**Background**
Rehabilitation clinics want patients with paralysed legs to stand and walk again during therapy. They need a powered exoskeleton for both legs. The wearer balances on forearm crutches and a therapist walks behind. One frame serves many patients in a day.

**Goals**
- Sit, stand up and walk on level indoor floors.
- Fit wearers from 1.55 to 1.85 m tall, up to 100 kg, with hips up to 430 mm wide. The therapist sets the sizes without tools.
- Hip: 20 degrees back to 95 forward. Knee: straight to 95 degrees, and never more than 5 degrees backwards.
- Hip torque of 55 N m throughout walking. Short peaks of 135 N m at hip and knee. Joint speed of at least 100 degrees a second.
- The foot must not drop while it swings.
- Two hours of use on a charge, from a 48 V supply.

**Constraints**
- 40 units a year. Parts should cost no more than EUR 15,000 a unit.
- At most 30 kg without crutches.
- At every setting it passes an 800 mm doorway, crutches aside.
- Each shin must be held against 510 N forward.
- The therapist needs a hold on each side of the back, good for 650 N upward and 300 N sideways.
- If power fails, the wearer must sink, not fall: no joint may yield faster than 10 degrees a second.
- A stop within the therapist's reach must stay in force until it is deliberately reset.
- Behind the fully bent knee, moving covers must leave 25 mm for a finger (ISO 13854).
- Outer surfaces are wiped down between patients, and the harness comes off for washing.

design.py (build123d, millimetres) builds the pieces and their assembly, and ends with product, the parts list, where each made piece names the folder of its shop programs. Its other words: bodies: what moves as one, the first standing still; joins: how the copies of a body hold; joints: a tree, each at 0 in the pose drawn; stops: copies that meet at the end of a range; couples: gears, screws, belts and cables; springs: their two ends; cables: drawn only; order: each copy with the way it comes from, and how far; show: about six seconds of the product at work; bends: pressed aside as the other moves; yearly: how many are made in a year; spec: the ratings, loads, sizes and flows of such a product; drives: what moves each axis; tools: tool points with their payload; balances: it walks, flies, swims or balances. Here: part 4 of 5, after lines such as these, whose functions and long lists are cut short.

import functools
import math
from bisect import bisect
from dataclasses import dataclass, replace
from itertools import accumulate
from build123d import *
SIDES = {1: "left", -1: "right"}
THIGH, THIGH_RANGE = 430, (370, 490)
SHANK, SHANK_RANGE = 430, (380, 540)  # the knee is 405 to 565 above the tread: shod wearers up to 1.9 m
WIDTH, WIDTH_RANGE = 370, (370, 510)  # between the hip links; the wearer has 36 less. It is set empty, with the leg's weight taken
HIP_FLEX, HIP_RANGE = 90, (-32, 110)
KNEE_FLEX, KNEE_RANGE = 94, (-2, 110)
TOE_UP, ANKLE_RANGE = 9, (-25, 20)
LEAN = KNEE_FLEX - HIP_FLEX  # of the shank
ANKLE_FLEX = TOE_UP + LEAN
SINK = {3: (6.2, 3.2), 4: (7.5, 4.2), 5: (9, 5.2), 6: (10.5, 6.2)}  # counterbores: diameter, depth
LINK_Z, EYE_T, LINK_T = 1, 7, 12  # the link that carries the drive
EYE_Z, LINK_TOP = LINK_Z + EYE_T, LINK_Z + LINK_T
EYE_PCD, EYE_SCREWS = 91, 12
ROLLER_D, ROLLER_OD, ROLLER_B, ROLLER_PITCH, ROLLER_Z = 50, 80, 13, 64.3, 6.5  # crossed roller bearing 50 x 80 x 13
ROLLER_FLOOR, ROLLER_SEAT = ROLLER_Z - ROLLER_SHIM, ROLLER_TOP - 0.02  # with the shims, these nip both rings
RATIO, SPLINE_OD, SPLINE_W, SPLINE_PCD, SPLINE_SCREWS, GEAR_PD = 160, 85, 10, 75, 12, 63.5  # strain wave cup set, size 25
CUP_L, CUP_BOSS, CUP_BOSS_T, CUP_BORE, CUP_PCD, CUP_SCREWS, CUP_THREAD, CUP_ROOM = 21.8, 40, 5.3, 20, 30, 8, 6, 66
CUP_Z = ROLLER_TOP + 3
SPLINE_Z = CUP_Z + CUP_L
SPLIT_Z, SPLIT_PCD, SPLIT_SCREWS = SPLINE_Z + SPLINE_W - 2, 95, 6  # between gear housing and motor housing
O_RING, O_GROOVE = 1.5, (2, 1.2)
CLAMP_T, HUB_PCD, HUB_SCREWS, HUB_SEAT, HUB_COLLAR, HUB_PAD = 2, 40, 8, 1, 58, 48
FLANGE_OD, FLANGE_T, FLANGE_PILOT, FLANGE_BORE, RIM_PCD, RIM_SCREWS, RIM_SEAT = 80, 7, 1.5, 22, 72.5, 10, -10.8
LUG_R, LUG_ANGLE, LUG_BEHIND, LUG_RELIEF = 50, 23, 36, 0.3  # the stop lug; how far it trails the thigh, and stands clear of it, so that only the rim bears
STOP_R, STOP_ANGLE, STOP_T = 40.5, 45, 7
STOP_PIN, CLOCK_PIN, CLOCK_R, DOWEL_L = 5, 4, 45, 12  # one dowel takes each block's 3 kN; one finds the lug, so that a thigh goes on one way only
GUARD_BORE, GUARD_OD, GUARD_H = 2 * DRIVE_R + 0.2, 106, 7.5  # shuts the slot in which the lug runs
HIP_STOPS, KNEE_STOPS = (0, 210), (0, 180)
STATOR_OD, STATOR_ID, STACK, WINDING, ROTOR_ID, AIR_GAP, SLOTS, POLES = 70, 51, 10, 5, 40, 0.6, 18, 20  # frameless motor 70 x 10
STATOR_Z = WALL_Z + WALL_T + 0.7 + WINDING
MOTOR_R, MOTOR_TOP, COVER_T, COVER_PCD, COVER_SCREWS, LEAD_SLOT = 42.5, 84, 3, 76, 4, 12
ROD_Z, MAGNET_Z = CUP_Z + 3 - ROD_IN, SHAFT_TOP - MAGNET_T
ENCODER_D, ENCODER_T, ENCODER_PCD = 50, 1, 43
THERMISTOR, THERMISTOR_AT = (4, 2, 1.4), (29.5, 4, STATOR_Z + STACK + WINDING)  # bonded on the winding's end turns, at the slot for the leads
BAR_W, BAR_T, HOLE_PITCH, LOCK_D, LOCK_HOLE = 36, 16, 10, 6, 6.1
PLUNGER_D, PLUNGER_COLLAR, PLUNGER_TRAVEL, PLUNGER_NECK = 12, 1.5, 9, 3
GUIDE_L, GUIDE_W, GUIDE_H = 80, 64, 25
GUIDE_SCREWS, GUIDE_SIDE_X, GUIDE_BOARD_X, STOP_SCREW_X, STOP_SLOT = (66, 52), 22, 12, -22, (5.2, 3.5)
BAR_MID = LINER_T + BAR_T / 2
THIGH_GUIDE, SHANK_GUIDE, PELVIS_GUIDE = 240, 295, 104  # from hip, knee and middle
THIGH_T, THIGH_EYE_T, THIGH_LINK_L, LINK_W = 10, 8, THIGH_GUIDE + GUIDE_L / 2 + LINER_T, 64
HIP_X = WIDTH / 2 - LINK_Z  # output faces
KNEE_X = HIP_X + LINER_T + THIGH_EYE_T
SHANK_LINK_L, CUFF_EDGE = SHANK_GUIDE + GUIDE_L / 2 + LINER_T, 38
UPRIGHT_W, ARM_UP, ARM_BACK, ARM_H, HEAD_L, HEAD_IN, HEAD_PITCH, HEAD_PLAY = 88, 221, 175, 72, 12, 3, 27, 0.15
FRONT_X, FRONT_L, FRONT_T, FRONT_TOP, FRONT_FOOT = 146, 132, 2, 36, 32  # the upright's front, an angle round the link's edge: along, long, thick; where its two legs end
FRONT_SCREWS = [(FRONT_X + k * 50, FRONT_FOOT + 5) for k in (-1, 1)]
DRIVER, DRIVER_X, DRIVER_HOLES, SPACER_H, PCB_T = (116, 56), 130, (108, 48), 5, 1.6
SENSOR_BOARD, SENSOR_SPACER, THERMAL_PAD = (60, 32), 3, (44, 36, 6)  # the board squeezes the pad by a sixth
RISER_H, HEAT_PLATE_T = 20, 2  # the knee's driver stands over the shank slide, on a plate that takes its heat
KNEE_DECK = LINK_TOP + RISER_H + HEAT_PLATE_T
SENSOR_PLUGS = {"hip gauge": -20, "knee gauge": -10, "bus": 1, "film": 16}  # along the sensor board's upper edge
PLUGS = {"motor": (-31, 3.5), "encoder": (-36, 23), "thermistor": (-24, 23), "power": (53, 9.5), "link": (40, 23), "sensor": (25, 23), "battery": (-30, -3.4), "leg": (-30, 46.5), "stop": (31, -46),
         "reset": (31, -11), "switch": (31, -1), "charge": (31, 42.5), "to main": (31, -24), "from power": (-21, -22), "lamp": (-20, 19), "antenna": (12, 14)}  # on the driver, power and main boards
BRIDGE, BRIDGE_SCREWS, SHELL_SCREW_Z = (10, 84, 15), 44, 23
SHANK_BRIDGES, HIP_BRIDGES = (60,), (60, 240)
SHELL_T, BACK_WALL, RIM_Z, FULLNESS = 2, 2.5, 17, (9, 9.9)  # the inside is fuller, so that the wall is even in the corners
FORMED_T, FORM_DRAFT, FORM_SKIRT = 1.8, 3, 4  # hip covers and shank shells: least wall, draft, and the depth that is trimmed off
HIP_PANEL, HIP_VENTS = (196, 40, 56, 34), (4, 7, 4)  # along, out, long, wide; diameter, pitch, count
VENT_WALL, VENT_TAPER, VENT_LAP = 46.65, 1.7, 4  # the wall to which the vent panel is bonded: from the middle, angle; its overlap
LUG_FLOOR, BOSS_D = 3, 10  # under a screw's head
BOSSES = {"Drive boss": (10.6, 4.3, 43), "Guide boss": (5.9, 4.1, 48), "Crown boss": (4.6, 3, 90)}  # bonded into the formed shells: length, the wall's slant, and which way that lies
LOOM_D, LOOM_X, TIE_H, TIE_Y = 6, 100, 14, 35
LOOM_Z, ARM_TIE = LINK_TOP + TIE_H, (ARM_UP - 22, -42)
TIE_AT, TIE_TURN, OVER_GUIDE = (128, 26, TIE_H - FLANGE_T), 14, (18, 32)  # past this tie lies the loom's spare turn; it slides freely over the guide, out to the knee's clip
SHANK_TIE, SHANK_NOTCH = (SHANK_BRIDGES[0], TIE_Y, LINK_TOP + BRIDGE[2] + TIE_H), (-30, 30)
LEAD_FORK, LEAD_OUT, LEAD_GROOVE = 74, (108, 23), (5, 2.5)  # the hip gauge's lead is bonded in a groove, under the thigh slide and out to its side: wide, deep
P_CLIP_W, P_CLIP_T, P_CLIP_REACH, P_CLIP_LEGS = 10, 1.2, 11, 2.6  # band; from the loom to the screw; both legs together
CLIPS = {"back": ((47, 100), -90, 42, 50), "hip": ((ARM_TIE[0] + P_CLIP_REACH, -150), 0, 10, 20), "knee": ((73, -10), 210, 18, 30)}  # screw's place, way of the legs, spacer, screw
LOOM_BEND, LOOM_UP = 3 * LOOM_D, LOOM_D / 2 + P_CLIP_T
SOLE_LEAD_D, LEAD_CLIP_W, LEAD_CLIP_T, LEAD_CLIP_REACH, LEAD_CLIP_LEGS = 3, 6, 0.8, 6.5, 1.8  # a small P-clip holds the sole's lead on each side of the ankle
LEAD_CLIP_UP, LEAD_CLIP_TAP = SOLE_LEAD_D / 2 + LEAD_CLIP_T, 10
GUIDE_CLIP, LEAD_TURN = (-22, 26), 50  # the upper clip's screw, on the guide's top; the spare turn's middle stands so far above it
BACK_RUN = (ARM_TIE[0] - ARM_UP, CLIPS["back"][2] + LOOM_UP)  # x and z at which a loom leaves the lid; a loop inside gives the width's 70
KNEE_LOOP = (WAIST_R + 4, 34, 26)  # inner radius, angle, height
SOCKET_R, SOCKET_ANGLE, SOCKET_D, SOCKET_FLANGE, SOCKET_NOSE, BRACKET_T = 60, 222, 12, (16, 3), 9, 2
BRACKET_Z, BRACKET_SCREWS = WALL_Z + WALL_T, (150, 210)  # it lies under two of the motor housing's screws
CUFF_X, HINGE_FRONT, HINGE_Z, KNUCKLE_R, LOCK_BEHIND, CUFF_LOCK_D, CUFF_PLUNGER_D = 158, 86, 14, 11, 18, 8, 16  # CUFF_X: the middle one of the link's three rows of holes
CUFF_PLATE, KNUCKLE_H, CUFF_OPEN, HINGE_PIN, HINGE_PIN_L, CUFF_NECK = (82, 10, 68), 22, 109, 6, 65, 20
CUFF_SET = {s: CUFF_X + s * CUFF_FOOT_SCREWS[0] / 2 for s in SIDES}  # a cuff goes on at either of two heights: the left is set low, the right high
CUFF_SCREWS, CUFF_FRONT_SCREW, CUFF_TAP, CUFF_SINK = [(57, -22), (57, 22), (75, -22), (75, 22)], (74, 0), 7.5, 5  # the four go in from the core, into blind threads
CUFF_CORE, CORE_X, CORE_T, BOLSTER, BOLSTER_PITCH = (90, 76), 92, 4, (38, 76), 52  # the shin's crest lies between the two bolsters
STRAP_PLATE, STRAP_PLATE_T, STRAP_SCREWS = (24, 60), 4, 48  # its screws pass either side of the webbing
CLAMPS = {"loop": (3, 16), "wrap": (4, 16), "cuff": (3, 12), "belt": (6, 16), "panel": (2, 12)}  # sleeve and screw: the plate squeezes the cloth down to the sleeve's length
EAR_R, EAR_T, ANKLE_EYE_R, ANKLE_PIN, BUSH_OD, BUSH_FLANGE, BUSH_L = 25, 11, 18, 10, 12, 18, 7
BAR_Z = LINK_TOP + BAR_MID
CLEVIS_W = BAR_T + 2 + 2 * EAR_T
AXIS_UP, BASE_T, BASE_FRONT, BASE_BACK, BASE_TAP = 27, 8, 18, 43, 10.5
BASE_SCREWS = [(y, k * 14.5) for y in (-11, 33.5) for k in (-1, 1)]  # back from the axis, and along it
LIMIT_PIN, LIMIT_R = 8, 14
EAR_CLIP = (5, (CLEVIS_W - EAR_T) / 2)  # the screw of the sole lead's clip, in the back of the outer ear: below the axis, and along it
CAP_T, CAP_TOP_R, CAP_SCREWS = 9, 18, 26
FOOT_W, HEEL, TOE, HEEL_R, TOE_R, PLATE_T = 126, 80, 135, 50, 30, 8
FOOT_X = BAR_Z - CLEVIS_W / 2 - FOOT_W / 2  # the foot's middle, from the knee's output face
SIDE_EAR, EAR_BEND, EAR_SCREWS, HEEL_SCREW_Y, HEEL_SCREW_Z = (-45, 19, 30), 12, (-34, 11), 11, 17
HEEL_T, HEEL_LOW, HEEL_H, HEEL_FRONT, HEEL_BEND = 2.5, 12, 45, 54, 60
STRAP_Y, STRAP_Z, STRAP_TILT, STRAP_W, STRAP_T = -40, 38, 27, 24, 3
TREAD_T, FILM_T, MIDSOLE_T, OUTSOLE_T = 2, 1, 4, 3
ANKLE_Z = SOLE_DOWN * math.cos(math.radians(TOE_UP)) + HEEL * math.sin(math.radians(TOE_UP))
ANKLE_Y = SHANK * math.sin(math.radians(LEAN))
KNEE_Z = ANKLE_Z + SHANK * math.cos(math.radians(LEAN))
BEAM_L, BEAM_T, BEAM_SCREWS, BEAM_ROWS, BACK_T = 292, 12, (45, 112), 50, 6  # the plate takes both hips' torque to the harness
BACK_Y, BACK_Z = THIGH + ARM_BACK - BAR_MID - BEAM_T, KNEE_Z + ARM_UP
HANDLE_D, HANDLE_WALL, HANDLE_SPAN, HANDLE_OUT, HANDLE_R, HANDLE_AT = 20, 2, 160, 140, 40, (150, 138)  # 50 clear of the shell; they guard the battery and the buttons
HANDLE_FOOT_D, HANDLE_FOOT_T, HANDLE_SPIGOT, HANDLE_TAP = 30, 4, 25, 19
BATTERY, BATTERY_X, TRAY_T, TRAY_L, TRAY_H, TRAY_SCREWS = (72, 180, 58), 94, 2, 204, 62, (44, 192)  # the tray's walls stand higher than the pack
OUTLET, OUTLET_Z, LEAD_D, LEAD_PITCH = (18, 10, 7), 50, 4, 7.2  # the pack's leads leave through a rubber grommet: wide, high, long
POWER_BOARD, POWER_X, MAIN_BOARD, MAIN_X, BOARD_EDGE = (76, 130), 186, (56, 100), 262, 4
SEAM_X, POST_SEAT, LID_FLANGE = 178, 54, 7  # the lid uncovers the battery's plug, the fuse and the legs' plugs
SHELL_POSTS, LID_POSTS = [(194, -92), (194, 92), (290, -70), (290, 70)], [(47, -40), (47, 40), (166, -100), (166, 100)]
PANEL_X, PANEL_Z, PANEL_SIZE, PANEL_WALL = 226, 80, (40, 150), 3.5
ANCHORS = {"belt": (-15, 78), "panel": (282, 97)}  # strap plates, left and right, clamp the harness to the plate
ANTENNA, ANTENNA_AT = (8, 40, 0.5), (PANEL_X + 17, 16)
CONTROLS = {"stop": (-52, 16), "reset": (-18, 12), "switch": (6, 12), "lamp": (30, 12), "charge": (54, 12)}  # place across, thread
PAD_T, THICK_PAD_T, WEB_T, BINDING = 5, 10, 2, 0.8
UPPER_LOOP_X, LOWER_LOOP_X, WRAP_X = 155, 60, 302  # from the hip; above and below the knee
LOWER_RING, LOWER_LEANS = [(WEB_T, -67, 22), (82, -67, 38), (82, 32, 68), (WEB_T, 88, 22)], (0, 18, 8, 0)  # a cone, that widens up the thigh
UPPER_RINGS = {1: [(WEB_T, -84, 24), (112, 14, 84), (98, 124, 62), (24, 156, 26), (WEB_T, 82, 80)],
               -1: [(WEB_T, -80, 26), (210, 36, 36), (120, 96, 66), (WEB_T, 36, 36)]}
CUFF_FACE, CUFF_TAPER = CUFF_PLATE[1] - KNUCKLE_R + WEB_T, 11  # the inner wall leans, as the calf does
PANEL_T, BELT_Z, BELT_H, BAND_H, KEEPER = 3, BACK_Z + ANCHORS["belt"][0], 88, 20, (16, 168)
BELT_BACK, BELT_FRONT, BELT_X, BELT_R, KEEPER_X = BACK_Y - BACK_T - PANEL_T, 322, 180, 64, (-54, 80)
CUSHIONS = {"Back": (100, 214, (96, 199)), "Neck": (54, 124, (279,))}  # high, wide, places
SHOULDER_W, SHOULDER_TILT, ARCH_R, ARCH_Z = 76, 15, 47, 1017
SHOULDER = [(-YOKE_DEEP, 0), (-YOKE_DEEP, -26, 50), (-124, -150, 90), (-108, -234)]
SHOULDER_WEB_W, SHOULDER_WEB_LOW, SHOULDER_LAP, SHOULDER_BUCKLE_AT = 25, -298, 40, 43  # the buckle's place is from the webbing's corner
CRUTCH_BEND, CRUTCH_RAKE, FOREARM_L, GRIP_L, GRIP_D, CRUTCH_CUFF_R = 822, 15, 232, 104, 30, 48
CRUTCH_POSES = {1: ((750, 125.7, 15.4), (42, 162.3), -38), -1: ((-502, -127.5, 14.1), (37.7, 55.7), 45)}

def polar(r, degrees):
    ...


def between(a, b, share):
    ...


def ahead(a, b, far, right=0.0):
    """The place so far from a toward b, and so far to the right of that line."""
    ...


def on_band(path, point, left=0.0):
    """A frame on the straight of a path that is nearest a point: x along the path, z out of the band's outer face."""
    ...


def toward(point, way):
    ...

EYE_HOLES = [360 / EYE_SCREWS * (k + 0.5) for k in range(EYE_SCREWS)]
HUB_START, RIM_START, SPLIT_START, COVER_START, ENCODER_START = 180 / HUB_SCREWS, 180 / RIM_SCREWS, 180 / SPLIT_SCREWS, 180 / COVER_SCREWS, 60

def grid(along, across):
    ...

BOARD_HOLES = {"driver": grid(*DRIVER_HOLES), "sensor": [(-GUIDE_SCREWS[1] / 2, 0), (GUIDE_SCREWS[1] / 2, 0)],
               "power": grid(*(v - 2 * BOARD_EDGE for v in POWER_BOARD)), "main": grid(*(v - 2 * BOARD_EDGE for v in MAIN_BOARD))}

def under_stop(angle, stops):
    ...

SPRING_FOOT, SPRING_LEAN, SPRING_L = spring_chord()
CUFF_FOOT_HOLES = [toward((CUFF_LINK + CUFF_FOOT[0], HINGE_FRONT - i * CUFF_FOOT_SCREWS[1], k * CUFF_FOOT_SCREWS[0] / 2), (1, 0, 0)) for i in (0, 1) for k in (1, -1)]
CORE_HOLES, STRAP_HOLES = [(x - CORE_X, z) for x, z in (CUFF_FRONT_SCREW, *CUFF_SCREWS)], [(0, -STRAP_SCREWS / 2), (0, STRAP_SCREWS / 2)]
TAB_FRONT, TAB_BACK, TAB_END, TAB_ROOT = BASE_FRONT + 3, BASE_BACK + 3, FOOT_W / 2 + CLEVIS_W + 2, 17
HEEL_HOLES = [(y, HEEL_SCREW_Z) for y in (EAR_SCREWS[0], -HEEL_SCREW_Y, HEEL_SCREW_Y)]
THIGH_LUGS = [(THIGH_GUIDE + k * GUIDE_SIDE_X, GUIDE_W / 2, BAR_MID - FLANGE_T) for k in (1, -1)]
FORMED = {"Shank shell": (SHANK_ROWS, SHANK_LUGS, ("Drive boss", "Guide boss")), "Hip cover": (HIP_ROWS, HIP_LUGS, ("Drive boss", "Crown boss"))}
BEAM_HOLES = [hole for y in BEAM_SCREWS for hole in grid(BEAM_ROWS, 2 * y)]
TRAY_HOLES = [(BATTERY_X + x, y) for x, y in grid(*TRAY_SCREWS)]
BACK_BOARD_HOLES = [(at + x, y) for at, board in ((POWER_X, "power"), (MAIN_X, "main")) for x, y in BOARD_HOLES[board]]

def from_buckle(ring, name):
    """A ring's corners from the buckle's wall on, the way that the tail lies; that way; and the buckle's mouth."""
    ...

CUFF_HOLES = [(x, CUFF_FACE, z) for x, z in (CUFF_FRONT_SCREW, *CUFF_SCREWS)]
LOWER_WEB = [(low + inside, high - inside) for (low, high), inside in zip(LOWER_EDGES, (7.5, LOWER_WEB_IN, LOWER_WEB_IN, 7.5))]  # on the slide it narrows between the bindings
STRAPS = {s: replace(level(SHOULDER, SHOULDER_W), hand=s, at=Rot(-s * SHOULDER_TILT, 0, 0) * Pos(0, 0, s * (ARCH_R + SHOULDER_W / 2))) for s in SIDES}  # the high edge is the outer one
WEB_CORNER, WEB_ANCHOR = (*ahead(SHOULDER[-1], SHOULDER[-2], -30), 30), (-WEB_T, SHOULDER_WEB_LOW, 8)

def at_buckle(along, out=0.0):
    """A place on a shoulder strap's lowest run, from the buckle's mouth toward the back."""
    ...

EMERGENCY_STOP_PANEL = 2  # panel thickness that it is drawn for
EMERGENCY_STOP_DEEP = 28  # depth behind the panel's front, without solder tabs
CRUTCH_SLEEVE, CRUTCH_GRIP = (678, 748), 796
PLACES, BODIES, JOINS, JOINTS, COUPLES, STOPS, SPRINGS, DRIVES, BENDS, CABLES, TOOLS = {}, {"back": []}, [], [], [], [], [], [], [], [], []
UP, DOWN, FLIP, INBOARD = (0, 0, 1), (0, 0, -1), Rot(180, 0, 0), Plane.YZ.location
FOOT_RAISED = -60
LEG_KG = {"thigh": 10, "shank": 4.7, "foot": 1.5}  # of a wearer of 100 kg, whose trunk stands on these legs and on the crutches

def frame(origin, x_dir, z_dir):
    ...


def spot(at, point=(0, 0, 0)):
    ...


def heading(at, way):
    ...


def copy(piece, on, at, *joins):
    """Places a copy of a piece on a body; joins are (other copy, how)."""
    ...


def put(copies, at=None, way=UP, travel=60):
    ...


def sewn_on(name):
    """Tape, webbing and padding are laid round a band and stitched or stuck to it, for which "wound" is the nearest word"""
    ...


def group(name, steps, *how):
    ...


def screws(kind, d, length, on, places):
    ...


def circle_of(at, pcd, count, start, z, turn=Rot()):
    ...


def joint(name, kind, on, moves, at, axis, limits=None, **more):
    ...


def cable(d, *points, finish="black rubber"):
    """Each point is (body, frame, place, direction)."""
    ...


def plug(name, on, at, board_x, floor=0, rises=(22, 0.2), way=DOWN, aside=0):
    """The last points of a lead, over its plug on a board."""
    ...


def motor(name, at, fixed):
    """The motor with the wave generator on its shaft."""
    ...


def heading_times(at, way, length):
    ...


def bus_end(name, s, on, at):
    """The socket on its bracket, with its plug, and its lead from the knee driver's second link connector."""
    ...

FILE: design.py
def drive(name, s, at, link, fixed, output, flex, limits, stops):
    """A drive on its link, with stops and torque flange. Returns its steps, and the flange's frame."""
    out = at * Rot(0, 0, s * (180 - flex - LUG_BEHIND))
    housing, hub = copy("Gear housing", fixed, at), copy("Output hub", output, out)
    rings = [copy("Output bearing outer ring", fixed, at * Pos(0, 0, ROLLER_Z)), copy("Output bearing inner ring", output, out * Pos(0, 0, ROLLER_Z))]
    cup, rod = copy("Flexspline", output, out * Pos(0, 0, SPLINE_Z)), copy("Encoder rod", output, out * Pos(0, 0, ROD_Z), (hub, "glue"))
    motor_steps, stack, magnets, wave = motor(name, at, fixed)
    cover = [put(copy("Motor cover", fixed, at)), put(copy("Encoder board", fixed, at * Pos(0, 0, MOTOR_TOP - ENCODER_T)), at, DOWN, 10),
             screws("ISO4762", 2.5, 4, fixed, circle_of(at, ENCODER_PCD, 3, ENCODER_START, MOTOR_TOP - ENCODER_T, FLIP))]
    is_hip = name.endswith("hip")
    split_screws = [at * Pos(*polar(SPLIT_PCD / 2, angle), BRACKET_Z + BRACKET_T * (angle in BRACKET_SCREWS and not is_hip)) for angle in (SPLIT_START + 360 * k / SPLIT_SCREWS for k in range(SPLIT_SCREWS))]
    magnet = copy("Encoder magnet", output, out * Pos(0, 0, MAGNET_Z), (rod, "glue"))
    unit = [put(housing), *group(name + " output", [put(hub), put(rings, at, DOWN, 20), put(rod, at, UP, 20), put(magnet, at, UP, 10)], at, DOWN, 80), put(cup, at, UP, 65),
            put(copy("Clamp ring", output, out * Pos(0, 0, CUP_Z + CUP_BOSS_T)), at, UP, 60), screws("ISO4762", CUP_THREAD, 16, output, circle_of(out, CUP_PCD, CUP_SCREWS, 0, CUP_Z + CUP_BOSS_T + CLAMP_T)) | {"travel": 45},
            put(copy("Circular spline", fixed, at * Pos(0, 0, SPLINE_Z)), at, UP, 20), screws("ISO4762", 4, 20, fixed, circle_of(at, SPLINE_PCD, SPLINE_SCREWS, 0, SPLINE_Z + SPLINE_W)),
            put(copy("O-ring", fixed, at * Pos(0, 0, SPLIT_Z - O_GROOVE[1] / 2)), at, UP, 12), *group(name + " motor", motor_steps, at, UP, 45),
            *([] if is_hip else bus_end(name, s, fixed, at)), screws("ISO4762", 3, 16, fixed, split_screws) | {"travel": 45}, *group(name + " cover", cover, at, UP, 12),
            screws("ISO10642", 3, 10, fixed, circle_of(at, COVER_PCD, COVER_SCREWS, COVER_START, MOTOR_TOP + COVER_T))]
    blocks = [copy("Stop block", fixed, at * Rot(0, 0, s * angle) * Pos(0, 0, LINK_Z)) for angle in stops]
    flange = copy("Torque flange", output, out)

    def eye(under, z):
        return [at * Pos(*polar(EYE_PCD / 2, s * angle), z) * FLIP for angle in EYE_HOLES if under_stop(angle, stops) == under]
    dowels = [copy("Stop dowel", fixed, at * Pos(*polar(EYE_PCD / 2, s * angle), LINK_Z - DOWEL_L / 2), (link, "press")) for angle in stops]
    gauged = [put(flange), put(copy("Gauge foil", output, out * Pos(0, 0, -FLANGE_T), (flange, "glue")), at, DOWN, 6), put(copy("Inner shim", output, out * Pos(0, 0, ROLLER_FLOOR)), at, UP, 6)]
    steps = [put(link), put(dowels, at, DOWN, 12), put(copy("Lip seal", fixed, at * Pos(0, 0, LINK_Z), (link, "press")), at, UP, 16),
             put(copy("Outer shim", fixed, at * Pos(0, 0, ROLLER_FLOOR)), at, UP, 12), *group(name + " drive", unit, at, UP, 16),
             screws("ISO4762", 4, 12, fixed, eye(False, LINK_Z + SINK[4][1])), put(blocks, at, DOWN, 12), screws("ISO4762", 4, 20, fixed, eye(True, LINK_Z - STOP_T + SINK[4][1])),
             *group(name + " flange", gauged, at, DOWN, 22), screws("ISO4762", 5, 16, output, circle_of(out, HUB_PCD, HUB_SCREWS, HUB_START, HUB_SEAT, FLIP)),
             put(copy("Guard ring", fixed, at * Pos(0, 0, LINK_Z - GUARD_H), *((piece, "glue") for piece in (link, *blocks))), at, DOWN, 14)]
    joint(name, "hinge", *((fixed, output) if is_hip else (output, fixed)), at, (-1 if is_hip else 1, 0, 0), [v - flex for v in limits])
    COUPLES.append({"follows": name + " rotor", "drive": name, "ratio": RATIO, "between": [wave, cup], "unit": True})
    STOPS.extend({"joint": name, "at": v - flex, "between": [flange, block]} for v, block in zip(limits, blocks[::-1]))
    # Rated: the gear's, under the motor's 0.75 N m x 160 x 65% = 78. Peak: the driver's 10 A x 0.13 N m/A, under the gear's 176.
    # Walking asks about 55 N m of a hip; a straight leg held level asks about 112 at the longest setting, which it gives for a short time only; in rising, the arms help on the crutches.
    # There is no friction brake: without power, or after a stop, a relay on the driver falls shut across the phases, and the wearer sinks at about 6 degrees a second.
    DRIVES.append({"joint": name, "by": [stack, magnets], "rated": 67, "peak": 135, "speed": 117, "brake": False})
    return steps, out


def driver(fixed, at, heat_sink, floor, screw):
    """A driver board over its thermal pad, with the leads from its motor."""
    cable(4, (fixed, at, (STATOR_OD / 2 - 2, 0, STATOR_Z + STACK + 2.7), (1, 0, 0)), (fixed, at, (MOTOR_R + 2, 0, STATOR_Z + STACK + 2.7), (1, 0, 0)), *plug("motor", fixed, at, DRIVER_X, floor))
    cable(2.5, (fixed, at, (14, 0, MOTOR_TOP + 1.3), (1, 0, 0)), (fixed, at, (MOTOR_R + 2, 0, MOTOR_TOP + 1.3), (1, 0, 0)), *plug("encoder", fixed, at, DRIVER_X, floor), finish="grey rubber")
    (x, y, z), (long, _, high) = THERMISTOR_AT, THERMISTOR
    cable(1.2, *((fixed, at, (out, y, z + high / 2), (1, 0, 0)) for out in (x + long / 2, MOTOR_R + 2)), (fixed, at, (DRIVER_X - 54, 22, z - 2), (1, 0.5, -0.1)),
          *plug("thermistor", fixed, at, DRIVER_X, floor), finish="grey rubber")
    return [put(copy("Thermal pad", fixed, at * Pos(DRIVER_X + 20, 0, floor), (heat_sink, "glue")), at, UP, 90), *board("Driver board", "driver", fixed, at * Pos(DRIVER_X, 0, floor), SPACER_H, screw)]


def sensor_board(on, guide_at):
    return board("Sensor board", "sensor", on, guide_at * Pos(GUIDE_BOARD_X, 0, GUIDE_H) * Rot(0, 0, 90), SENSOR_SPACER, 10)


def board(piece, holes, on, at, spacer, screw):
    feet = [at * Pos(x, y) for x, y in BOARD_HOLES[holes]]
    return [put([copy(f"Spacer {spacer}", on, foot) for foot in feet], at, UP, 90), put(copy(piece, on, at * Pos(0, 0, spacer)), at, UP, 90),
            screws("ISO4762", 3, screw, on, [foot * Pos(0, 0, spacer + PCB_T) for foot in feet])]


def bridges(on, at, places):
    return [put([copy("Shell bridge", on, at * Pos(x, 0, LINK_TOP)) for x in places], at, UP, 90),
            screws("ISO4762", 4, 20, on, [at * Pos(x, k * BRIDGE_SCREWS / 2, LINK_Z + SINK[4][1]) * FLIP for x in places for k in (1, -1)])]


def loom_clip(kind, s, on, face):
    """A P-clip, screwed down on a spacer: it takes any pull off the loom's plugs."""
    (x, y), way, spacer, screw = CLIPS[kind]
    at = face * Pos(x, s * y) * Rot(0, 0, s * way)
    return [put(copy(f"Clip spacer {spacer}", on, at), at, UP, 20), put(copy("P-clip", on, at * Pos(-P_CLIP_REACH, 0, spacer)), at, UP, 20),
            screws("ISO4762", 4, screw, on, [at * Pos(0, 0, spacer + P_CLIP_LEGS)])]


def lead_clip(on, at):
    """A P-clip on the sole's lead: it takes any pull off the film's tail, or off the plug."""
    return [put(copy("Lead clip", on, at * Pos(-LEAD_CLIP_REACH, 0)), at, UP, 20), screws("ISO7380", 3, 10, on, [at * Pos(0, 0, LEAD_CLIP_LEGS)])]


def through_clip(kind, floor, turn):
    """A loom's points at both edges of a clip; turn is from the way of the clip's legs to that of the loom."""
    place, way, spacer, _ = CLIPS[kind]
    middle, along = Vector(*place, floor + spacer + LOOM_UP) - Vector(polar(P_CLIP_REACH, way)), Vector(polar(1, way + turn))
    return [(*(middle + along * (k * P_CLIP_W / 2)), tuple(along)) for k in (-1, 1)]


def shell_screws(on, at, lugs):
    return [screws("ISO7380", 3, 10, on, [at * toward((x, k * (half + LUG_FLOOR), z), (0, k, 0)) for x, half, z in lugs]) for k in (1, -1)]


def formed_cover(name, s, on, at):
    """A formed shell, with what is bonded into it, and its screws."""
    _, lugs, bosses = FORMED[name]
    shell = copy(f"{name} {SIDES[s]}", on, at)
    steps = [put(shell)]
    for k in (1, -1):
        places = [at * Pos(x, k * half, z) * Rot(0, -BOSSES[piece][2], 0) * Rot(-90 * k, 0, 0) for piece, (x, half, z) in zip(bosses, lugs)]
        steps.append(put([copy(piece, on, place, (shell, "glue")) for piece, place in zip(bosses, places)], at, DOWN, 20))
    if name == "Hip cover":
        wall = at * Pos(HIP_PANEL[0], s * VENT_WALL, HIP_PANEL[1]) * Rot(0, 0, -s * VENT_TAPER) * Rot(90 + s * FORM_DRAFT, 0, 0)
        steps.append(put(copy("Vent panel", on, wall * Pos(0, 0, SHELL_T * min(s, 0)), (shell, "glue")), at, DOWN, 55))
    return [*group(f"{SIDES[s]} {name.lower()}", steps, at, UP, 90), *shell_screws(on, at, lugs)]


def lock(name, on, at, into, piece="Plunger"):
    """An index plunger, bonded into its hole; the knob is pulled to change the setting."""
    case, pin = copy(piece + " body", on, at, (into, "glue")), copy(piece + " pin", name, at)
    joint(name, "slide", on, name, at, heading(at, UP), (0, PLUNGER_TRAVEL), holds_by=[pin, case])
    return put([pin, case], at, UP, 45)


def adjuster(name, at, fixed, moving, slide, knob_side, limits, first=()):
    """A slide in its lined guide, with its stop screw and plunger. Returns the guide and the steps."""
    guide = copy("Guide", fixed, at)
    stop = screws("ISO7380", 5, 10, fixed, [at * Pos(STOP_SCREW_X, 0, GUIDE_H)])
    steps = [put(copy("Liner", fixed, at), at, UP, 90), put(slide, at, UP, 90), put(copy("Liner", fixed, at * Pos(0, 0, 2 * BAR_MID) * FLIP), at, UP, 90), put(guide, at, UP, 90),
             screws("ISO4762", 5, 16, fixed, [at * Pos(x, y, -4) * FLIP for x, y in grid(*GUIDE_SCREWS)]), stop,
             lock(name + " lock", fixed, at * toward((0, knob_side * GUIDE_W / 2, BAR_MID), (0, knob_side, 0)), guide)]
    joint(name, "slide", fixed, moving, at, heading(at, (1, 0, 0)), limits, after={**dict(first), name + " lock": PLUNGER_TRAVEL}, holds_by=[steps[-1]["put"][0], slide])
    STOPS.extend({"joint": name, "at": v, "between": [slide, stop["put"][0]]} for v in limits)
    return guide, steps


def padded(piece, on, at, *joins, thick=False, side=""):
    """A band with bound edges; a thick one is a pad of cloth-faced foam with a cover laminated round it."""
    cover = copy(f"{piece} {side}".strip(), on, at, *joins)
    layers = [put(copy(f"{piece} pad {side}", on, at, (cover, "glue"))), sewn_on(cover)] if thick else [put(cover)]
    return cover, [*layers, sewn_on(copy(f"{piece} binding {side}".strip(), on, at, (cover, "sew")))]


def strap_fixing(on, face, kind, cloth, lift=30, out=(0, -1, 0)):
    """A plate that clamps cloth to a metal face, screwed down on two sleeves: the cloth comes off from the wearer's side."""
    sleeve, screw = CLAMPS[kind]
    seat = face * Pos(0, 0, sleeve)
    plate, way = copy("Strap plate", on, seat), {"path": [heading_times(seat, UP, lift), heading_times(seat, out, 70)]}
    pad = copy("Plate pad", on, seat * Pos(0, 0, STRAP_PLATE_T), (plate, "glue"))  # stuck on by hook-and-loop
    return [put([copy(f"Sleeve {sleeve}", on, face * Pos(*hole), (cloth, "glue")) for hole in STRAP_HOLES], seat, UP, 20), put(plate) | way,
            screws("ISO10642", 4, screw, on, [seat * Pos(*hole, STRAP_PLATE_T) for hole in STRAP_HOLES]), put(pad) | way]


def thigh_loop(size, s, on, at):
    """The webbing is sewn to the loop's outer turn and to the socket; its other end runs through the plug, and sets the girth."""
    side, lower = SIDES[s], size == "Lower"
    cover, steps = padded(size + " loop", on, at, thick=True, side=side)
    webbing = copy(f"{size} webbing {side}", on, at, (cover, "sew"))
    ring, way, mouth = from_buckle(LOWER_RING, "lower") if lower else from_buckle(UPPER_RINGS[s], "upper " + side)
    lean, along = (LOWER_LEANS[1], sum(LOWER_WEB[1]) / 2) if lower else (0, 0)
    clasp = at * on_band(ring[:2], mouth) * Rot(90 - 90 * way + s * lean, 0, 0) * Pos(0, s * along / math.cos(math.radians(lean)), WEB_T)
    socket = copy("Buckle socket", on, clasp, (webbing, "sew"))
    steps += [put([socket, copy("Buckle plug", on, clasp, (socket, "snap"))], clasp, UP, 20), sewn_on(webbing)]
    fixing = strap_fixing(on, at * INBOARD * Rot(0, 0, 90), "loop", cover, 12, (-s, 0, 0)) if lower else strap_fixing(on, at * INBOARD, "loop", cover, 16)
    return [*group(f"{side} {size.lower()} loop", steps, at, (1, 0, 0), 30), *fixing]


def cuff(side, s, at, shank):
    name = side + " cuff"
    bracket, plate = copy("Cuff bracket", shank, at), copy("Cuff plate", name, at)
    pad, soft = padded("Shin cuff", name, at, thick=True, side=side)
    wrap = copy("Cuff wrap " + side, name, at, (pad, "sew"))
    sleeve, screw = CLAMPS["cuff"]
    inner = at * frame((CORE_X, CUFF_FACE - WEB_T + sleeve, 0), (1, 0, 0), (0, 1, 0))
    core = copy("Cuff core", name, inner)
    closure = copy("Cuff closure " + side, name, at, (wrap, "sew"))  # sewn on one side of the seam, and hooked on the other
    filler = copy("Core pad", name, inner * Pos(0, 0, CORE_T), (core, "glue"))
    into_window = {"path": [heading_times(inner, UP, 20), heading_times(at, (0, 0, -s), 130)]}
    sleeves = [copy(f"Sleeve {sleeve}", name, at * toward((x, CUFF_FACE - WEB_T, z), (0, 1, 0)), (pad, "glue")) for x, _, z in CUFF_HOLES]
    soft += [sewn_on(wrap), sewn_on(closure), put(sleeves, at, (0, -1, 0), 20), put(copy("Cuff tab " + side, name, at, (closure, "sew")), at, (1, -1, 0), 10), put(core) | into_window,
             put(plate, at, (0, -1, 0), 40), screws("ISO4762", 4, 12, name, [at * Plane.XZ.offset(KNUCKLE_R - CUFF_SINK).location * Pos(CUFF_FRONT_SCREW)]),
             screws("ISO10642", 4, screw, name, [inner * Pos(*hole, CORE_T) for hole in CORE_HOLES[1:]]),
             put(filler) | into_window, put([copy("Shin bolster", name, inner * Pos(k * BOLSTER_PITCH / 2, 0, THICK_PAD_T), (filler, "glue")) for k in (1, -1)]) | into_window]
    pin = lock(name + " lock", name, at * toward((0, LOCK_BEHIND, -s * CUFF_PLATE[2] / 2), (0, 0, -s)), plate, "Cuff plunger")
    joint(name, "hinge", shank, name, at, heading(at, DOWN), (0, CUFF_OPEN), after={name + " lock": PLUNGER_TRAVEL}, holds_by=[pin["put"][0], bracket])
    STOPS.extend({"joint": name, "at": v, "between": [plate, bracket]} for v in (0, CUFF_OPEN))
    return [put(bracket, at, (1, 0, 0), 50), screws("ISO10642", 5, 20, shank, [at * hole for hole in CUFF_FOOT_HOLES]),
            *group(name, soft, at, (1, 0, 0), 60), put(copy("Hinge pin", shank, at * Pos(0, 0, -HINGE_PIN_L / 2), (bracket, "press")), at, (0, 0, s), 75), pin]


def foot(side, s, slide, slide_at):
    """The foot, and the steps that hang it on the shank's slide."""
    name, upper = side + " foot", side + " shank slide"
    tilt = Pos(s * (KNEE_X + BAR_Z), ANKLE_Y, ANKLE_Z) * Rot(-TOE_UP, 0, 0)
    ankle, at = tilt * frame((0, 0, 0), DOWN, (s, 0, 0)), tilt * Pos(s * (FOOT_X - BAR_Z), 0, -AXIS_UP)
    plate, bracket = copy("Footplate " + side, name, at), copy("Ankle bracket " + side, name, ankle)
    TOOLS.append({"on": plate, "at": spot(at, (0, -50, TREAD_T)), "payload_kg": LEG_KG["foot"]})
    film, rim = (copy(f"{piece} {side}", name, at, (plate, "glue")) for piece in ("Sensor film", "Sole rim"))
    midsole = copy("Midsole", name, at, (rim, "glue"))

    def wall_screws(k, length, face, places):
        return screws("ISO7380", 4, length, name, [at * toward((k * face, y, z), (-k, 0, 0)) for y, z in places])
    inside = FOOT_W / 2 - HEEL_T
    steps = [put(plate), put(bracket, at, UP, 40), screws("ISO7380", 5, 16, name, [ankle * toward((AXIS_UP + PLATE_T, s * y, z), (1, 0, 0)) for y, z in BASE_SCREWS]),
             put(copy("Tread", name, at, (plate, "glue")), at, UP, 60), put(film, at, DOWN, 30), put(rim, at, DOWN, 30),
             put(midsole, at, DOWN, 30), put(copy("Outsole", name, at, (midsole, "glue")), at, DOWN, 30),
             *lead_clip(name, ankle * frame((EAR_CLIP[0], s * EAR_R, EAR_CLIP[1]), DOWN, (0, s, 0))),
             put(copy("Heel piece", name, at), at, UP, 60), wall_screws(s, 10, inside, HEEL_HOLES[1:]), wall_screws(-s, 8, inside, [(y, HEEL_SCREW_Z) for y in EAR_SCREWS]),
             put(copy("Ratchet strap", name, at * Pos(0, STRAP_Y, STRAP_Z) * Rot(STRAP_TILT, 0, 0) * frame((0, 0, 0), (s, 0, 0), (0, -s, 0))), at, UP, 40),
             *(wall_screws(k, 10, inside - STRAP_T, [(STRAP_Y, STRAP_Z)]) for k in (1, -1)),
             *(put(copy("Nut M4", name, at * toward((k * FOOT_W / 2, STRAP_Y, STRAP_Z), (k, 0, 0))), at, (k, 0, 0), 7) for k in (1, -1))]
    seat = tilt * Pos(0, *SPRING_FOOT) * Rot(SPRING_LEAN, 0, 0)
    spring = copy("Ankle spring", name, seat)
    # Both pins are also shut in, between the heel piece and the cap.
    pins = [copy(piece, name, ankle * Pos(x, 0, -CLEVIS_W / 2), (bracket, "press")) for piece, x in (("Ankle pin", 0), ("Limit pin", -LIMIT_R))]
    joint(side + " ankle", "hinge", upper, name, ankle, (-1, 0, 0), [v - ANKLE_FLEX for v in ANKLE_RANGE], after={side + " knee": FOOT_RAISED})
    STOPS.extend({"joint": side + " ankle", "at": v - ANKLE_FLEX, "between": [pins[1], slide]} for v in ANKLE_RANGE)
    SPRINGS.append({"copy": spring, "from": [name, spot(seat)], "to": [upper, spot(seat, (0, 0, SPRING_L))]})
    steps.append(put(spring, at, UP, 50))
    return at, [*(put(copy("Ankle bush", upper, slide_at * turn * Pos(0, 0, BAR_T / 2), (slide, "press")), slide_at * turn, UP, 15) for turn in (Rot(), FLIP)), *group(name, steps, seat, DOWN, 70),
                put(pins, ankle, UP, 50), put(copy("Ankle cap", name, ankle * Pos(0, 0, CLEVIS_W / 2)), ankle, UP, 20),
                screws("ISO4762", 3, 12, name, [ankle * Pos(0, k * CAP_SCREWS / 2, CLEVIS_W / 2 + 5) for k in (1, -1)])]


BACK = frame((0, BACK_Y, BACK_Z), UP, (0, 1, 0))

def leg(s):
    side = SIDES[s]
    pelvis, thigh, lower, shank, upper = (f"{side} {n}" for n in ("pelvis", "thigh", "thigh slide", "shank", "shank slide"))
    down, outboard = (0, *polar(1, LEAN - 90)), (s, 0, 0)
    hip_at, thigh_at = (frame((s * HIP_X, THIGH, KNEE_Z), way, outboard) for way in (UP, (0, -1, 0)))
    lower_at, shank_at = (frame((s * KNEE_X, 0, KNEE_Z), way, outboard) for way in ((0, 1, 0), down))
    slide_at = frame((s * (KNEE_X + BAR_Z), ANKLE_Y, ANKLE_Z), -Vector(down), (-1, 0, 0))

    def ties(on, at, link, *places):
        return put([copy("Cable grip", on, at * Pos(x, s * y, LOOM_Z) * Rot(0, 0, 90), (link, "glue")) for x, y in places], at, UP, 90)

    link = copy("Hip link " + side, pelvis, hip_at)
    steps, hip_out = drive(side + " hip", s, hip_at, link, pelvis, thigh, HIP_FLEX, HIP_RANGE, HIP_STOPS)
    steps += [*driver(pelvis, hip_at, link, LINK_TOP, 16), ties(pelvis, hip_at, link, (LOOM_X, -TIE_Y), ARM_TIE), *bridges(pelvis, hip_at, HIP_BRIDGES),
              *loom_clip("hip", s, pelvis, hip_at * Pos(0, 0, LINK_TOP)), put(copy("Upright front", pelvis, hip_at * frame((FRONT_X, 0, 0), (0, s, 0), (s, 0, 0))), hip_at, (0, s, 0), 30),
              screws("ISO10642", 3, 10, pelvis, [hip_at * Pos(x, s * y, LINK_Z - FRONT_T) * FLIP for x, y in FRONT_SCREWS]),
              *formed_cover("Hip cover", s, pelvis, hip_at)]

    guide_at = thigh_at * Pos(THIGH_GUIDE, 0, -FLANGE_T)
    link = copy("Thigh link", thigh, thigh_at)
    TOOLS.append({"on": link, "at": spot(thigh_at, (0.43 * THIGH, 0, -80)), "payload_kg": LEG_KG["thigh"]})
    slide = copy("Thigh slide", lower, lower_at)
    parts = [put(link), put(copy("Cable grip", thigh, thigh_at * Pos(TIE_AT[0], s * TIE_AT[1], TIE_AT[2]) * Rot(0, 0, -s * TIE_TURN), (link, "glue")), thigh_at, UP, 30)]
    _, lengths = adjuster(side + " thigh length", guide_at, thigh, lower, slide, -s, [v - THIGH for v in THIGH_RANGE])
    parts += [*lengths, *(put(copy("Clocking dowel", on, at * Pos(*polar(CLOCK_R, -s * LUG_BEHIND), -FLANGE_T - DOWEL_L / 2), (eye, "press")), at, UP, 20)
                          for on, at, eye in ((thigh, thigh_at, link), (lower, lower_at, slide)))]
    parts += thigh_loop("Upper", s, thigh, frame((s * (HIP_X - FLANGE_T - THIGH_T), THIGH - UPPER_LOOP_X, KNEE_Z), (-s, 0, 0), (0, s, 0)))
    parts += [*sensor_board(thigh, guide_at), *loom_clip("knee", s, lower, lower_at),
              put(copy("Thigh shell " + side, thigh, thigh_at), thigh_at, UP, 50), *shell_screws(thigh, thigh_at, THIGH_LUGS)]
    steps += [*group(thigh, parts, thigh_at, DOWN, 60), screws("ISO4762", 4, 10, thigh, circle_of(hip_out, RIM_PCD, RIM_SCREWS, RIM_START, RIM_SEAT, FLIP))]

    link = copy("Shank link", shank, shank_at)
    parts, knee_out = drive(side + " knee", s, shank_at, link, shank, lower, KNEE_FLEX, KNEE_RANGE, KNEE_STOPS)
    slide = copy("Shank slide", upper, slide_at)
    wrap_at = shank_at * frame((WRAP_X, 0, LINK_Z), DOWN, outboard)
    wrap, soft = padded("Calf wrap", shank, wrap_at, side=side)
    fixing = strap_fixing(shank, wrap_at * INBOARD, "wrap", wrap)
    guide_at = shank_at * Pos(SHANK_GUIDE, 0, LINK_TOP)
    _, lengths = adjuster(side + " shank length", guide_at, shank, upper, slide, -s, [v - SHANK for v in SHANK_RANGE], {side + " knee": FOOT_RAISED})
    foot_at, foot_steps = foot(side, s, slide, slide_at)
    soft.append(sewn_on(copy("Calf closure " + side, shank, wrap_at, (wrap, "sew"))))  # as the cuff's
    BENDS.extend([name, f"Ratchet strap-{len(PLACES['Ratchet strap'])}"] for step in soft for name in step["put"])
    TOOLS.append({"on": link, "at": spot(shank_at, (0.43 * SHANK, 0, -55)), "payload_kg": LEG_KG["shank"]})
    bridge, deck = bridges(shank, shank_at, SHANK_BRIDGES), copy("Heat plate", shank, shank_at * Pos(DRIVER_X, 0, LINK_TOP + RISER_H))
    parts += [*bridge, put(copy("Cable grip", shank, shank_at * Pos(SHANK_TIE[0], s * SHANK_TIE[1], SHANK_TIE[2]) * Rot(0, 0, -s * TIE_TURN), (bridge[0]["put"][0], "glue")), shank_at, UP, 90),
              *lengths, *group(side + " calf wrap", soft, wrap_at, (1, 0, 0), 30), *fixing, *sensor_board(shank, guide_at),
              put([copy(f"Spacer {RISER_H}", shank, shank_at * Pos(DRIVER_X + x, y, LINK_TOP)) for x, y in BOARD_HOLES["driver"]], shank_at, UP, 90), put(deck, shank_at, UP, 90),
              *driver(shank, shank_at, deck, KNEE_DECK, 35), *foot_steps, *lead_clip(shank, guide_at * Pos(*GUIDE_CLIP, GUIDE_H) * Rot(0, 0, 90)),
              *formed_cover("Shank shell", s, shank, shank_at),
              *cuff(side, s, shank_at * frame((CUFF_SET[s], -s * HINGE_FRONT, HINGE_Z), DOWN, outboard), shank)]
    steps += [*group(shank, parts, shank_at, UP, 240), screws("ISO4762", 4, 10, lower, circle_of(knee_out, RIM_PCD, RIM_SCREWS, RIM_START, RIM_SEAT, FLIP)),
              *thigh_loop("Lower", s, lower, frame((s * (KNEE_X - FLANGE_T - THIGH_EYE_T), LOWER_LOOP_X, KNEE_Z), (-s, 0, 0), (0, s, 0)))]
    looms(s, hip_at, thigh_at, lower_at, shank_at, foot_at)
    return [*group(side + " leg", steps, hip_at, UP, 200), screws("ISO4762", 6, 20, pelvis, [hip_at * Pos(ARM_UP + k * HEAD_PITCH, -s * ARM_BACK, LINK_TOP) for k in (-1, 0, 1)])]


def looms(s, hip_at, thigh_at, lower_at, shank_at, foot_at):
    side = SIDES[s]

    def on(name, at):
        return lambda x, y, z, way: (name if name == "back" else f"{side} {name}", at, (x, s * y, z), (way[0], s * way[1], way[2]))
    back, hip, thigh, lower, shank = on("back", BACK), on("pelvis", hip_at), on("thigh", thigh_at), on("thigh slide", lower_at), on("shank", shank_at)

    def sole(x, y, z, way):
        return side + " foot", foot_at, (s * x, y, z), (s * way[0], way[1], way[2])

    def sensor_plug(name, guide_x, floor):
        """Where a lead ends on a sensor board, which lies the same way round in both legs."""
        return guide_x + GUIDE_BOARD_X - SENSOR_BOARD[1] / 2 + 1, s * SENSOR_PLUGS[name], floor + GUIDE_H + SENSOR_SPACER + PCB_T + 1, (1, 0, 0)
    socket_x, socket_y, slant = DRIVER_X + PLUGS["power"][0] - 1, PLUGS["power"][1], (*polar(1, -TIE_TURN), 0)
    (run_x, run_z), (waist, fold, fold_z) = BACK_RUN, KNEE_LOOP

    def round_the_knee(part, r, angle, turn):
        return part(*polar(r, angle), fold_z, (*polar(1, angle + turn), 0))
    cable(LOOM_D, back(POWER_X - 28, 46, 12, (-0.4, 1, 0.4)), back(141, 88, 24, (0, 1, 0.2)), back(118, 111, 32, (-1, 0, 0.2)), *(back(*point) for point in through_clip("back", 0, -90)),
          *(back(-run_x, y, run_z, (0, -1, 0)) for y in (91, 50)), back(0, 50 + run_x, run_z, (-1, 0, 0)), *(back(run_x, y, run_z, (0, 1, 0)) for y in (50, BEAM_L / 2)),
          hip(ARM_TIE[0], THIGH - BACK_Y - run_z, LOOM_Z - LOOM_BEND, UP), hip(ARM_TIE[0], THIGH - BACK_Y - run_z + LOOM_BEND, LOOM_Z, (0, 1, 0)),
          *(hip(*point) for point in through_clip("hip", LINK_TOP, 90)), hip(*ARM_TIE, LOOM_Z, (0, 1, 0)), hip(socket_x, -socket_y - 2, 24, (-1, 0.4, 0)))

    def round_the_hip(out):
        """Close under the drive, well above the seat; the slack lies behind."""
        return [*(hip(LOOM_X, y, LOOM_Z + out, (0, -1, 0)) for y in (-TIE_Y, -58)), hip(56, -94, 20 + out, (-1, 0, -0.1)), thigh(-45, 45, 8 + out, (1, 1, 0)), thigh(0, 63, 7 + out, (1, 0, 0)),
                thigh(72, 54, 7 + out, (1, -0.4, 0)), thigh(*TIE_AT[:2], TIE_AT[2] + out, slant)]
    cable(LOOM_D, hip(socket_x, socket_y + 2, 21, UP), hip(socket_x - 26, 8, 46, (-1, -0.1, 0)), hip(LOOM_X + 14, -4, 42, (-1, -0.8, -0.3)), *round_the_hip(0),
          thigh(182, 24, 19, (1, 0, 0.25)), thigh(206, 0, 22, (0, -1, 0)), thigh(182, -22, 20, (-1, 0, -0.1)), thigh(146, -22, 18, (-1, 0, 0)), thigh(124, 0, 21, (0, 1, 0.1)), thigh(146, 20, 25, (1, 0, 0.1)),
          *(thigh(THIGH_GUIDE + x, *OVER_GUIDE, (1, 0, 0)) for x in (-20, 10)), lower(101, -OVER_GUIDE[0], OVER_GUIDE[1] + HIP_X - KNEE_X, (-1, 0, 0)), *(lower(*point) for point in through_clip("knee", 0, -90)),
          round_the_knee(lower, waist + 2 * LOOM_BEND, fold, 90), lower(*(Vector(waist + LOOM_BEND, LOOM_BEND, fold_z).rotate(Axis.Z, fold)), (*polar(-1, fold), 0)),
          *(round_the_knee(lower, waist, angle, -90) for angle in (fold, fold - 10)), round_the_knee(shank, waist, 86, -90),
          shank(*SHANK_TIE, slant), shank(socket_x - 24, 18, KNEE_DECK + 31, (1, -0.3, 0)), shank(socket_x, socket_y + 2, KNEE_DECK + 8, DOWN))
    cable(3, *plug("sensor", side + " pelvis", hip_at, DRIVER_X, LINK_TOP, [0.2], UP), hip(DRIVER_X, s * 6, 58, (-1, -0.4, 0)), *round_the_hip(6.2),
          thigh(185, 6, 25, (1, -0.2, 0.3)), thigh(208, 2, 28, (1, 0, 0)), thigh(*sensor_plug("bus", THIGH_GUIDE, -FLANGE_T)))
    fork, out = (LEAD_FORK, 0), (LEAD_OUT[0], -LEAD_OUT[1])
    under_the_slide = [thigh(*between(fork, out, share), -8.3, (out[0] - LEAD_FORK, out[1], 0)) for share in (0.15, 0.88)]
    cable(2, thigh(27, 0, -8.4, (1, 0, -0.4)), thigh(40, 0, -9.8, (1, 0, 0)), thigh(66, 0, -9.8, (1, 0, 0)), *under_the_slide, thigh(112, -24, -5, (1, 0, 0.4)), thigh(135, -24, 4, (1, 0, 0.4)),
          thigh(196, -29, 21, (1, 0, 0.2)), thigh(*sensor_plug("hip gauge", THIGH_GUIDE, -FLANGE_T)), finish="grey rubber")
    cable(2, lower(27, 0, -8.4, (1, 0, -0.4)), lower(40, 0, -9.8, (1, 0, 0)), lower(55, 0, -9, (1, 0, 0.4)), lower(63, 0, 1, (1, 0, 1.4)), lower(84, 3, 16, (1, 0, 0.6)),
          *(thigh(x, s * 6, 34, (-1, 0, 0)) for x in (THIGH_GUIDE + 16, 186)), thigh(178, -s * 2, 34, (0, -s, 0)), thigh(186, -s * 10, 34, (1, 0, 0)), thigh(*sensor_plug("knee gauge", THIGH_GUIDE, -FLANGE_T)), finish="grey rubber")
    cable(3, *plug("sensor", side + " shank", shank_at, DRIVER_X, KNEE_DECK, [0.2], UP), shank(socket_x - 8, s * 24, KNEE_DECK + 22, (1, 0, 0)), shank(*sensor_plug("bus", SHANK_GUIDE, LINK_TOP)))
    # The film's flat tail comes out through the sole's rim, under the ankle's tab; its lead is drawn from there
    under, middle = -PLATE_T - 1.6, (FOOT_W + CLEVIS_W) / 2
    ear_x, ear_y, ear_z = middle + EAR_CLIP[1] + LEAD_CLIP_REACH, EAR_R + LEAD_CLIP_UP, AXIS_UP - EAR_CLIP[0]
    guide_x, guide_y, guide_z = SHANK_GUIDE + GUIDE_CLIP[0], s * (GUIDE_CLIP[1] - LEAD_CLIP_REACH), LINK_TOP + GUIDE_H + LEAD_CLIP_UP
    edges = (-LEAD_CLIP_W / 2, LEAD_CLIP_W / 2)
    # It lies close round the tab's rear edge, up to the clip on the ankle's ear. Its spare turn stands above the clip on the guide.
    cable(SOLE_LEAD_D, sole(FOOT_W / 2, 0, under, (1, 0, 0)), sole(middle, 20, under, (0.2, 1, 0)), sole(middle + 8, TAB_BACK, under, (0.4, 1, 0)),
          sole(middle + 14, TAB_BACK + 10, 0, (0.35, 0, 1)), sole(ear_x - 2.5, TAB_BACK, -under, (0.25, -1, 0)), sole(ear_x - 0.5, ear_y + 9.5, -under, (0.1, -1, 0)),
          *(sole(ear_x, ear_y, ear_z + edge, UP) for edge in edges), shank(SHANK_LINK_L + 6, 20, 45, (-1, -0.25, 0.15)), shank(SHANK_GUIDE + 20, 14, 49, (-1, -0.2, 0)),
          shank(guide_x - LEAD_TURN, -guide_y, 50, (-1, 0, 0)), shank(guide_x - LEAD_TURN - abs(guide_y), 0, 46, (0, s, -0.15)), shank(guide_x - LEAD_TURN, guide_y, 42, (1, 0, -0.1)),
          *(shank(guide_x + edge, guide_y, guide_z, (1, 0, 0)) for edge in edges), shank(*sensor_plug("film", SHANK_GUIDE, LINK_TOP)))


def back_unit():
    beam = [put(copy("Crossbeam", "back", BACK))]
    for s, side in SIDES.items():
        slide = copy("Pelvis slide", side + " pelvis", frame((s * WIDTH / 2, THIGH + ARM_BACK, BACK_Z), (-s, 0, 0), (0, 1, 0)))
        beam += adjuster(side + " hip width", BACK * Pos(0, s * PELVIS_GUIDE, BEAM_T) * Rot(0, 0, 90 * s), "back", side + " pelvis", slide, s, [(v - WIDTH) / 2 for v in WIDTH_RANGE])[1]
    plate = copy("Back plate", "back", BACK)
    hood, aerial = copy("Back shell", "back", BACK), BACK * Pos(*ANTENNA_AT, PANEL_Z - PANEL_WALL) * FLIP
    shell_steps = [put(hood), put(copy("Antenna", "back", aerial, (hood, "glue")), BACK, DOWN, 85)]

    def slack(y, reach):
        """A lead's spare length: the shell is plugged up while it lies beside the plate."""
        return [("back", BACK, place, way) for place, way in (((reach - 14, y, 41), (1, 0, 0)), ((reach, y, 31), DOWN), ((reach - 14, y, 21), (-1, 0, 0)))]
    cable(1.2, ("back", aerial, (0, 0, ANTENNA[2]), UP), *slack(ANTENNA_AT[1], 316), *plug("antenna", "back", BACK, MAIN_X, rises=[0]))
    for (name, (y, _)), piece in zip(CONTROLS.items(), ("Stop button", "Reset button", "Main switch", "State lamp", "Charge socket")):
        at = BACK * Pos(PANEL_X, y, PANEL_Z)
        if piece == "Stop button":
            shell_steps += [put([copy(piece + part, "back", at) for part in (" body", " head")], at, UP, 45),
                            put(copy(piece + " nut", "back", at * Pos(0, 0, EMERGENCY_STOP_PANEL - PANEL_WALL)), at, DOWN, 85), put(copy(piece + " contacts", "back", at), at, DOWN, 85)]
        else:
            shell_steps += [put(copy(piece, "back", at), at, UP, 45), put(copy("Panel nut", "back", at * Pos(0, 0, -PANEL_WALL)), at, DOWN, 85)]
        deep = PANEL_PARTS[piece][3] if piece in PANEL_PARTS else EMERGENCY_STOP_DEEP
        cable(3, ("back", at, (0, 0, -deep), DOWN), *slack(y, 310), *plug(name, "back", BACK, MAIN_X if name == "lamp" else POWER_X, rises=[0]))
    for aside, colour in ((LEAD_PITCH / 2, "red"), (-LEAD_PITCH / 2, "black")):
        cable(LEAD_D, *(("back", BACK, (BATTERY_X + BATTERY[0] / 2 + out, aside, OUTLET_Z), (1, 0, 0)) for out in (0, OUTLET[2])),
              *plug("battery", "back", BACK, POWER_X, rises=(24, 0), aside=aside), finish=colour + " rubber")
    cable(3, *plug("to main", "back", BACK, POWER_X, rises=[0], way=UP), ("back", BACK, (POWER_X + 43, -23, 26), (1, 0, 0)), *plug("from power", "back", BACK, MAIN_X, rises=[0]), finish="grey rubber")
    return [put(plate), *group("crossbeam", beam, BACK, UP, 30), screws("ISO10642", 5, 16, "back", [BACK * Pos(x, y, -BACK_T) * FLIP for x, y in BEAM_HOLES]),
            put(copy("Battery tray", "back", BACK * frame((BATTERY_X, 0, 0), (1, 0, 0), (0, -1, 0))), BACK), screws("ISO7380", 4, 8, "back", [BACK * Pos(x, y, TRAY_T) for x, y in TRAY_HOLES]) | {"travel": 60},
            *board("Power board", "power", "back", BACK * Pos(POWER_X, 0), SPACER_H, 12), *board("Main board", "main", "back", BACK * Pos(MAIN_X, 0), SPACER_H, 12),
            *(step for s in SIDES for step in loom_clip("back", s, "back", BACK)),
            *group("back shell", shell_steps, BACK, UP, 60), screws("ISO4762", 4, 60, "back", [BACK * Pos(x, y, POST_SEAT) for x, y in SHELL_POSTS]) | {"travel": 100}]


def battery():
    """Goes in last, when the legs' looms are plugged in."""
    pack = copy("Battery", "back", BACK * Pos(BATTERY_X, 0, TRAY_T))
    grommet = copy("Battery grommet", "back", BACK * frame((BATTERY_X + BATTERY[0] / 2, 0, OUTLET_Z), (0, 1, 0), (1, 0, 0)), (pack, "glue"))
    left = copy("Battery lid left", "back", BACK)
    lid = [put(left), put(copy("Battery lid right", "back", BACK, (left, "glue")), BACK, (0, -1, 0), 20)]
    return [*group("battery", [put(pack), put(grommet, BACK, (1, 0, 0), 10)], BACK, UP, 100), *group("battery lid", lid, BACK, UP, 160),
            screws("ISO4762", 4, 60, "back", [BACK * Pos(x, y, POST_SEAT) for x, y in LID_POSTS]) | {"travel": 100}]


PANEL_PARTS = {"Reset button": (12, 14, 3, 20), "Main switch": (12, 14, 2.5, 22), "State lamp": (12, 14, 3.5, 24), "Charge socket": (12, 15, 6, 14)}  # thread, bezel, its height, depth


def harness():
    """Four strap plates clamp it to the back plate; with their screws out, it comes off in one piece for washing."""
    face = BACK * Pos(0, 0, -BACK_T - PANEL_T)
    panel = copy("Back panel", "back", face)
    steps = [put(panel)]
    for name, (_, _, places) in CUSHIONS.items():
        for at in (face * Pos(x, 0) * FLIP for x in places):
            steps += [put(copy(name + " foam", "back", at, (panel, "glue")), at, UP, 30), put(copy(name + " cover", "back", at, (panel, "sew")), at, UP, 30)]
    at = Pos(0, 0, BELT_Z)
    belt, soft = padded("Waist belt", "back", at, (panel, "sew"))
    soft += [sewn_on(copy(piece, "back", at * Rot(0, 90 - 90 * s, 0), (belt, "sew"))) for s, side in SIDES.items() for piece in ("Belt pile " + side, "Side band")]
    pad, front = padded("Belt pad", "back", at)
    webs = [copy("Belt " + piece, "back", at * Pos(0, 0, z), (pad, "sew")) for piece, z in (("band", 0), ("edging", 27), ("edging", -27))]
    webs.append(copy("Belt closure", "back", at, (pad, "sew"), *((f"Belt pile {side}-1", "snap") for side in SIDES.values())))  # its fine hooks catch in the pile; they are drawn as a smooth face
    keepers = [copy("Belt keeper", "back", frame((x, BELT_FRONT - WEB_T, BELT_Z + BELT_H / 2 - 7 - KEEPER[1] / 2), (1, 0, 0), (0, -1, 0)), (webs[1], "sew")) for x in KEEPER_X]
    d_ring = copy("D-ring", "back", frame((KEEPER_X[0], BELT_FRONT - 2 * WEB_T, BELT_Z + BELT_H / 2 - 10), (1, 0, 0), (0, -1, 0)), (keepers[0], "sew"))
    steps += group("belt", soft, at, (0, -1, 0), 30)
    steps += group("belt pad", [*front, *map(sewn_on, webs), put(keepers, at, (0, -1, 0), 10), put(d_ring, at, (0, -1, 0), 10)], at, (0, -1, 0), 30)
    yoke = frame((0, BELT_BACK, ARCH_Z), (0, 1, 0), (1, 0, 0))
    strap, soft = padded("Shoulder straps", "back", yoke, (panel, "sew"))
    steps += group("shoulder straps", soft, yoke, (-1, 0, 0), 30)
    for s, side in SIDES.items():
        at = yoke * STRAPS[s].at
        tab, clasp = copy("Shoulder tab", "back", at, (panel, "sew")), at * on_band([WEB_CORNER, WEB_ANCHOR], at_buckle(0), -1.5 * WEB_T) * Rot(0, 0, 180)
        socket = copy("Shoulder buckle socket", "back", clasp, (tab, "sew"))
        keeper = copy("Shoulder keeper", "back", at * on_band(SHOULDER, ahead(SHOULDER[-1], SHOULDER[-2], SHOULDER_LAP / 2)) * Rot(0, -90, 0), (strap, "sew"))
        steps += [*group(side + " shoulder buckle", [put([socket, copy("Shoulder buckle plug", "back", clasp, (socket, "snap"))]), sewn_on(tab)], at, (-1, 0, 0), 20),
                  sewn_on(copy("Shoulder webbing", "back", at, (strap, "sew"))), sewn_on(keeper)]
    steps = group("harness", steps, BACK, DOWN, 30)
    for (kind, (x, y)), cloth in zip(ANCHORS.items(), (belt, panel)):
        for k in SIDES:
            steps += strap_fixing("back", BACK * frame((x, k * y, -BACK_T), (0, 1, 0), DOWN), kind, cloth)
    return steps


def handle(s):
    at = BACK * Pos(HANDLE_AT[0], s * HANDLE_AT[1])
    tube, ends = copy("Handle", "back", at * frame((0, 0, HANDLE_FOOT_T), (1, 0, 0), (0, -1, 0))), [at * Pos(k * HANDLE_SPAN / 2, 0) for k in (1, -1)]
    return [*group(SIDES[s] + " handle", [put(tube), put([copy("Handle foot", "back", end, (tube, "glue")) for end in ends], at, DOWN, 35)], at, UP, 110),
            screws("ISO10642", 6, 20, "back", [end * Pos(0, 0, -BACK_T) * FLIP for end in ends])]


def crutch(s):
    """It leans on the frame."""
    name = SIDES[s] + " crutch"
    tip, (slope, bearing), roll = CRUTCH_POSES[s]
    at = Pos(*tip) * Rot(0, 0, bearing) * Rot(0, slope, 0) * Rot(0, 0, roll)
    parts = [copy(piece, name, at) for piece in ("Crutch shaft", "Crutch sleeve", "Crutch cap", "Crutch head")]
    away = (s, -0.6, 0.8)
    joint(name, "slide", "back", name, at, heading(Pos(), away), (0, 500), loose=True)
    if s > 0:
        return [put(parts, Pos(), away, 500)]
    end = at * toward((GRIP_L, 0, CRUTCH_GRIP), (1, 0, 0))
    return group(name, [put(parts), put(copy("Thumb remote", name, end, (parts[-1], "press")), end, UP, 20)], Pos(), away, 500)


ORDER = [*back_unit(), *handle(1), *handle(-1), *harness(), *leg(1), *leg(-1), *battery(), *crutch(1), *crutch(-1)]


def pairs(*names):
    return [f"{name} {side}" for name in names for side in SIDES.values()]
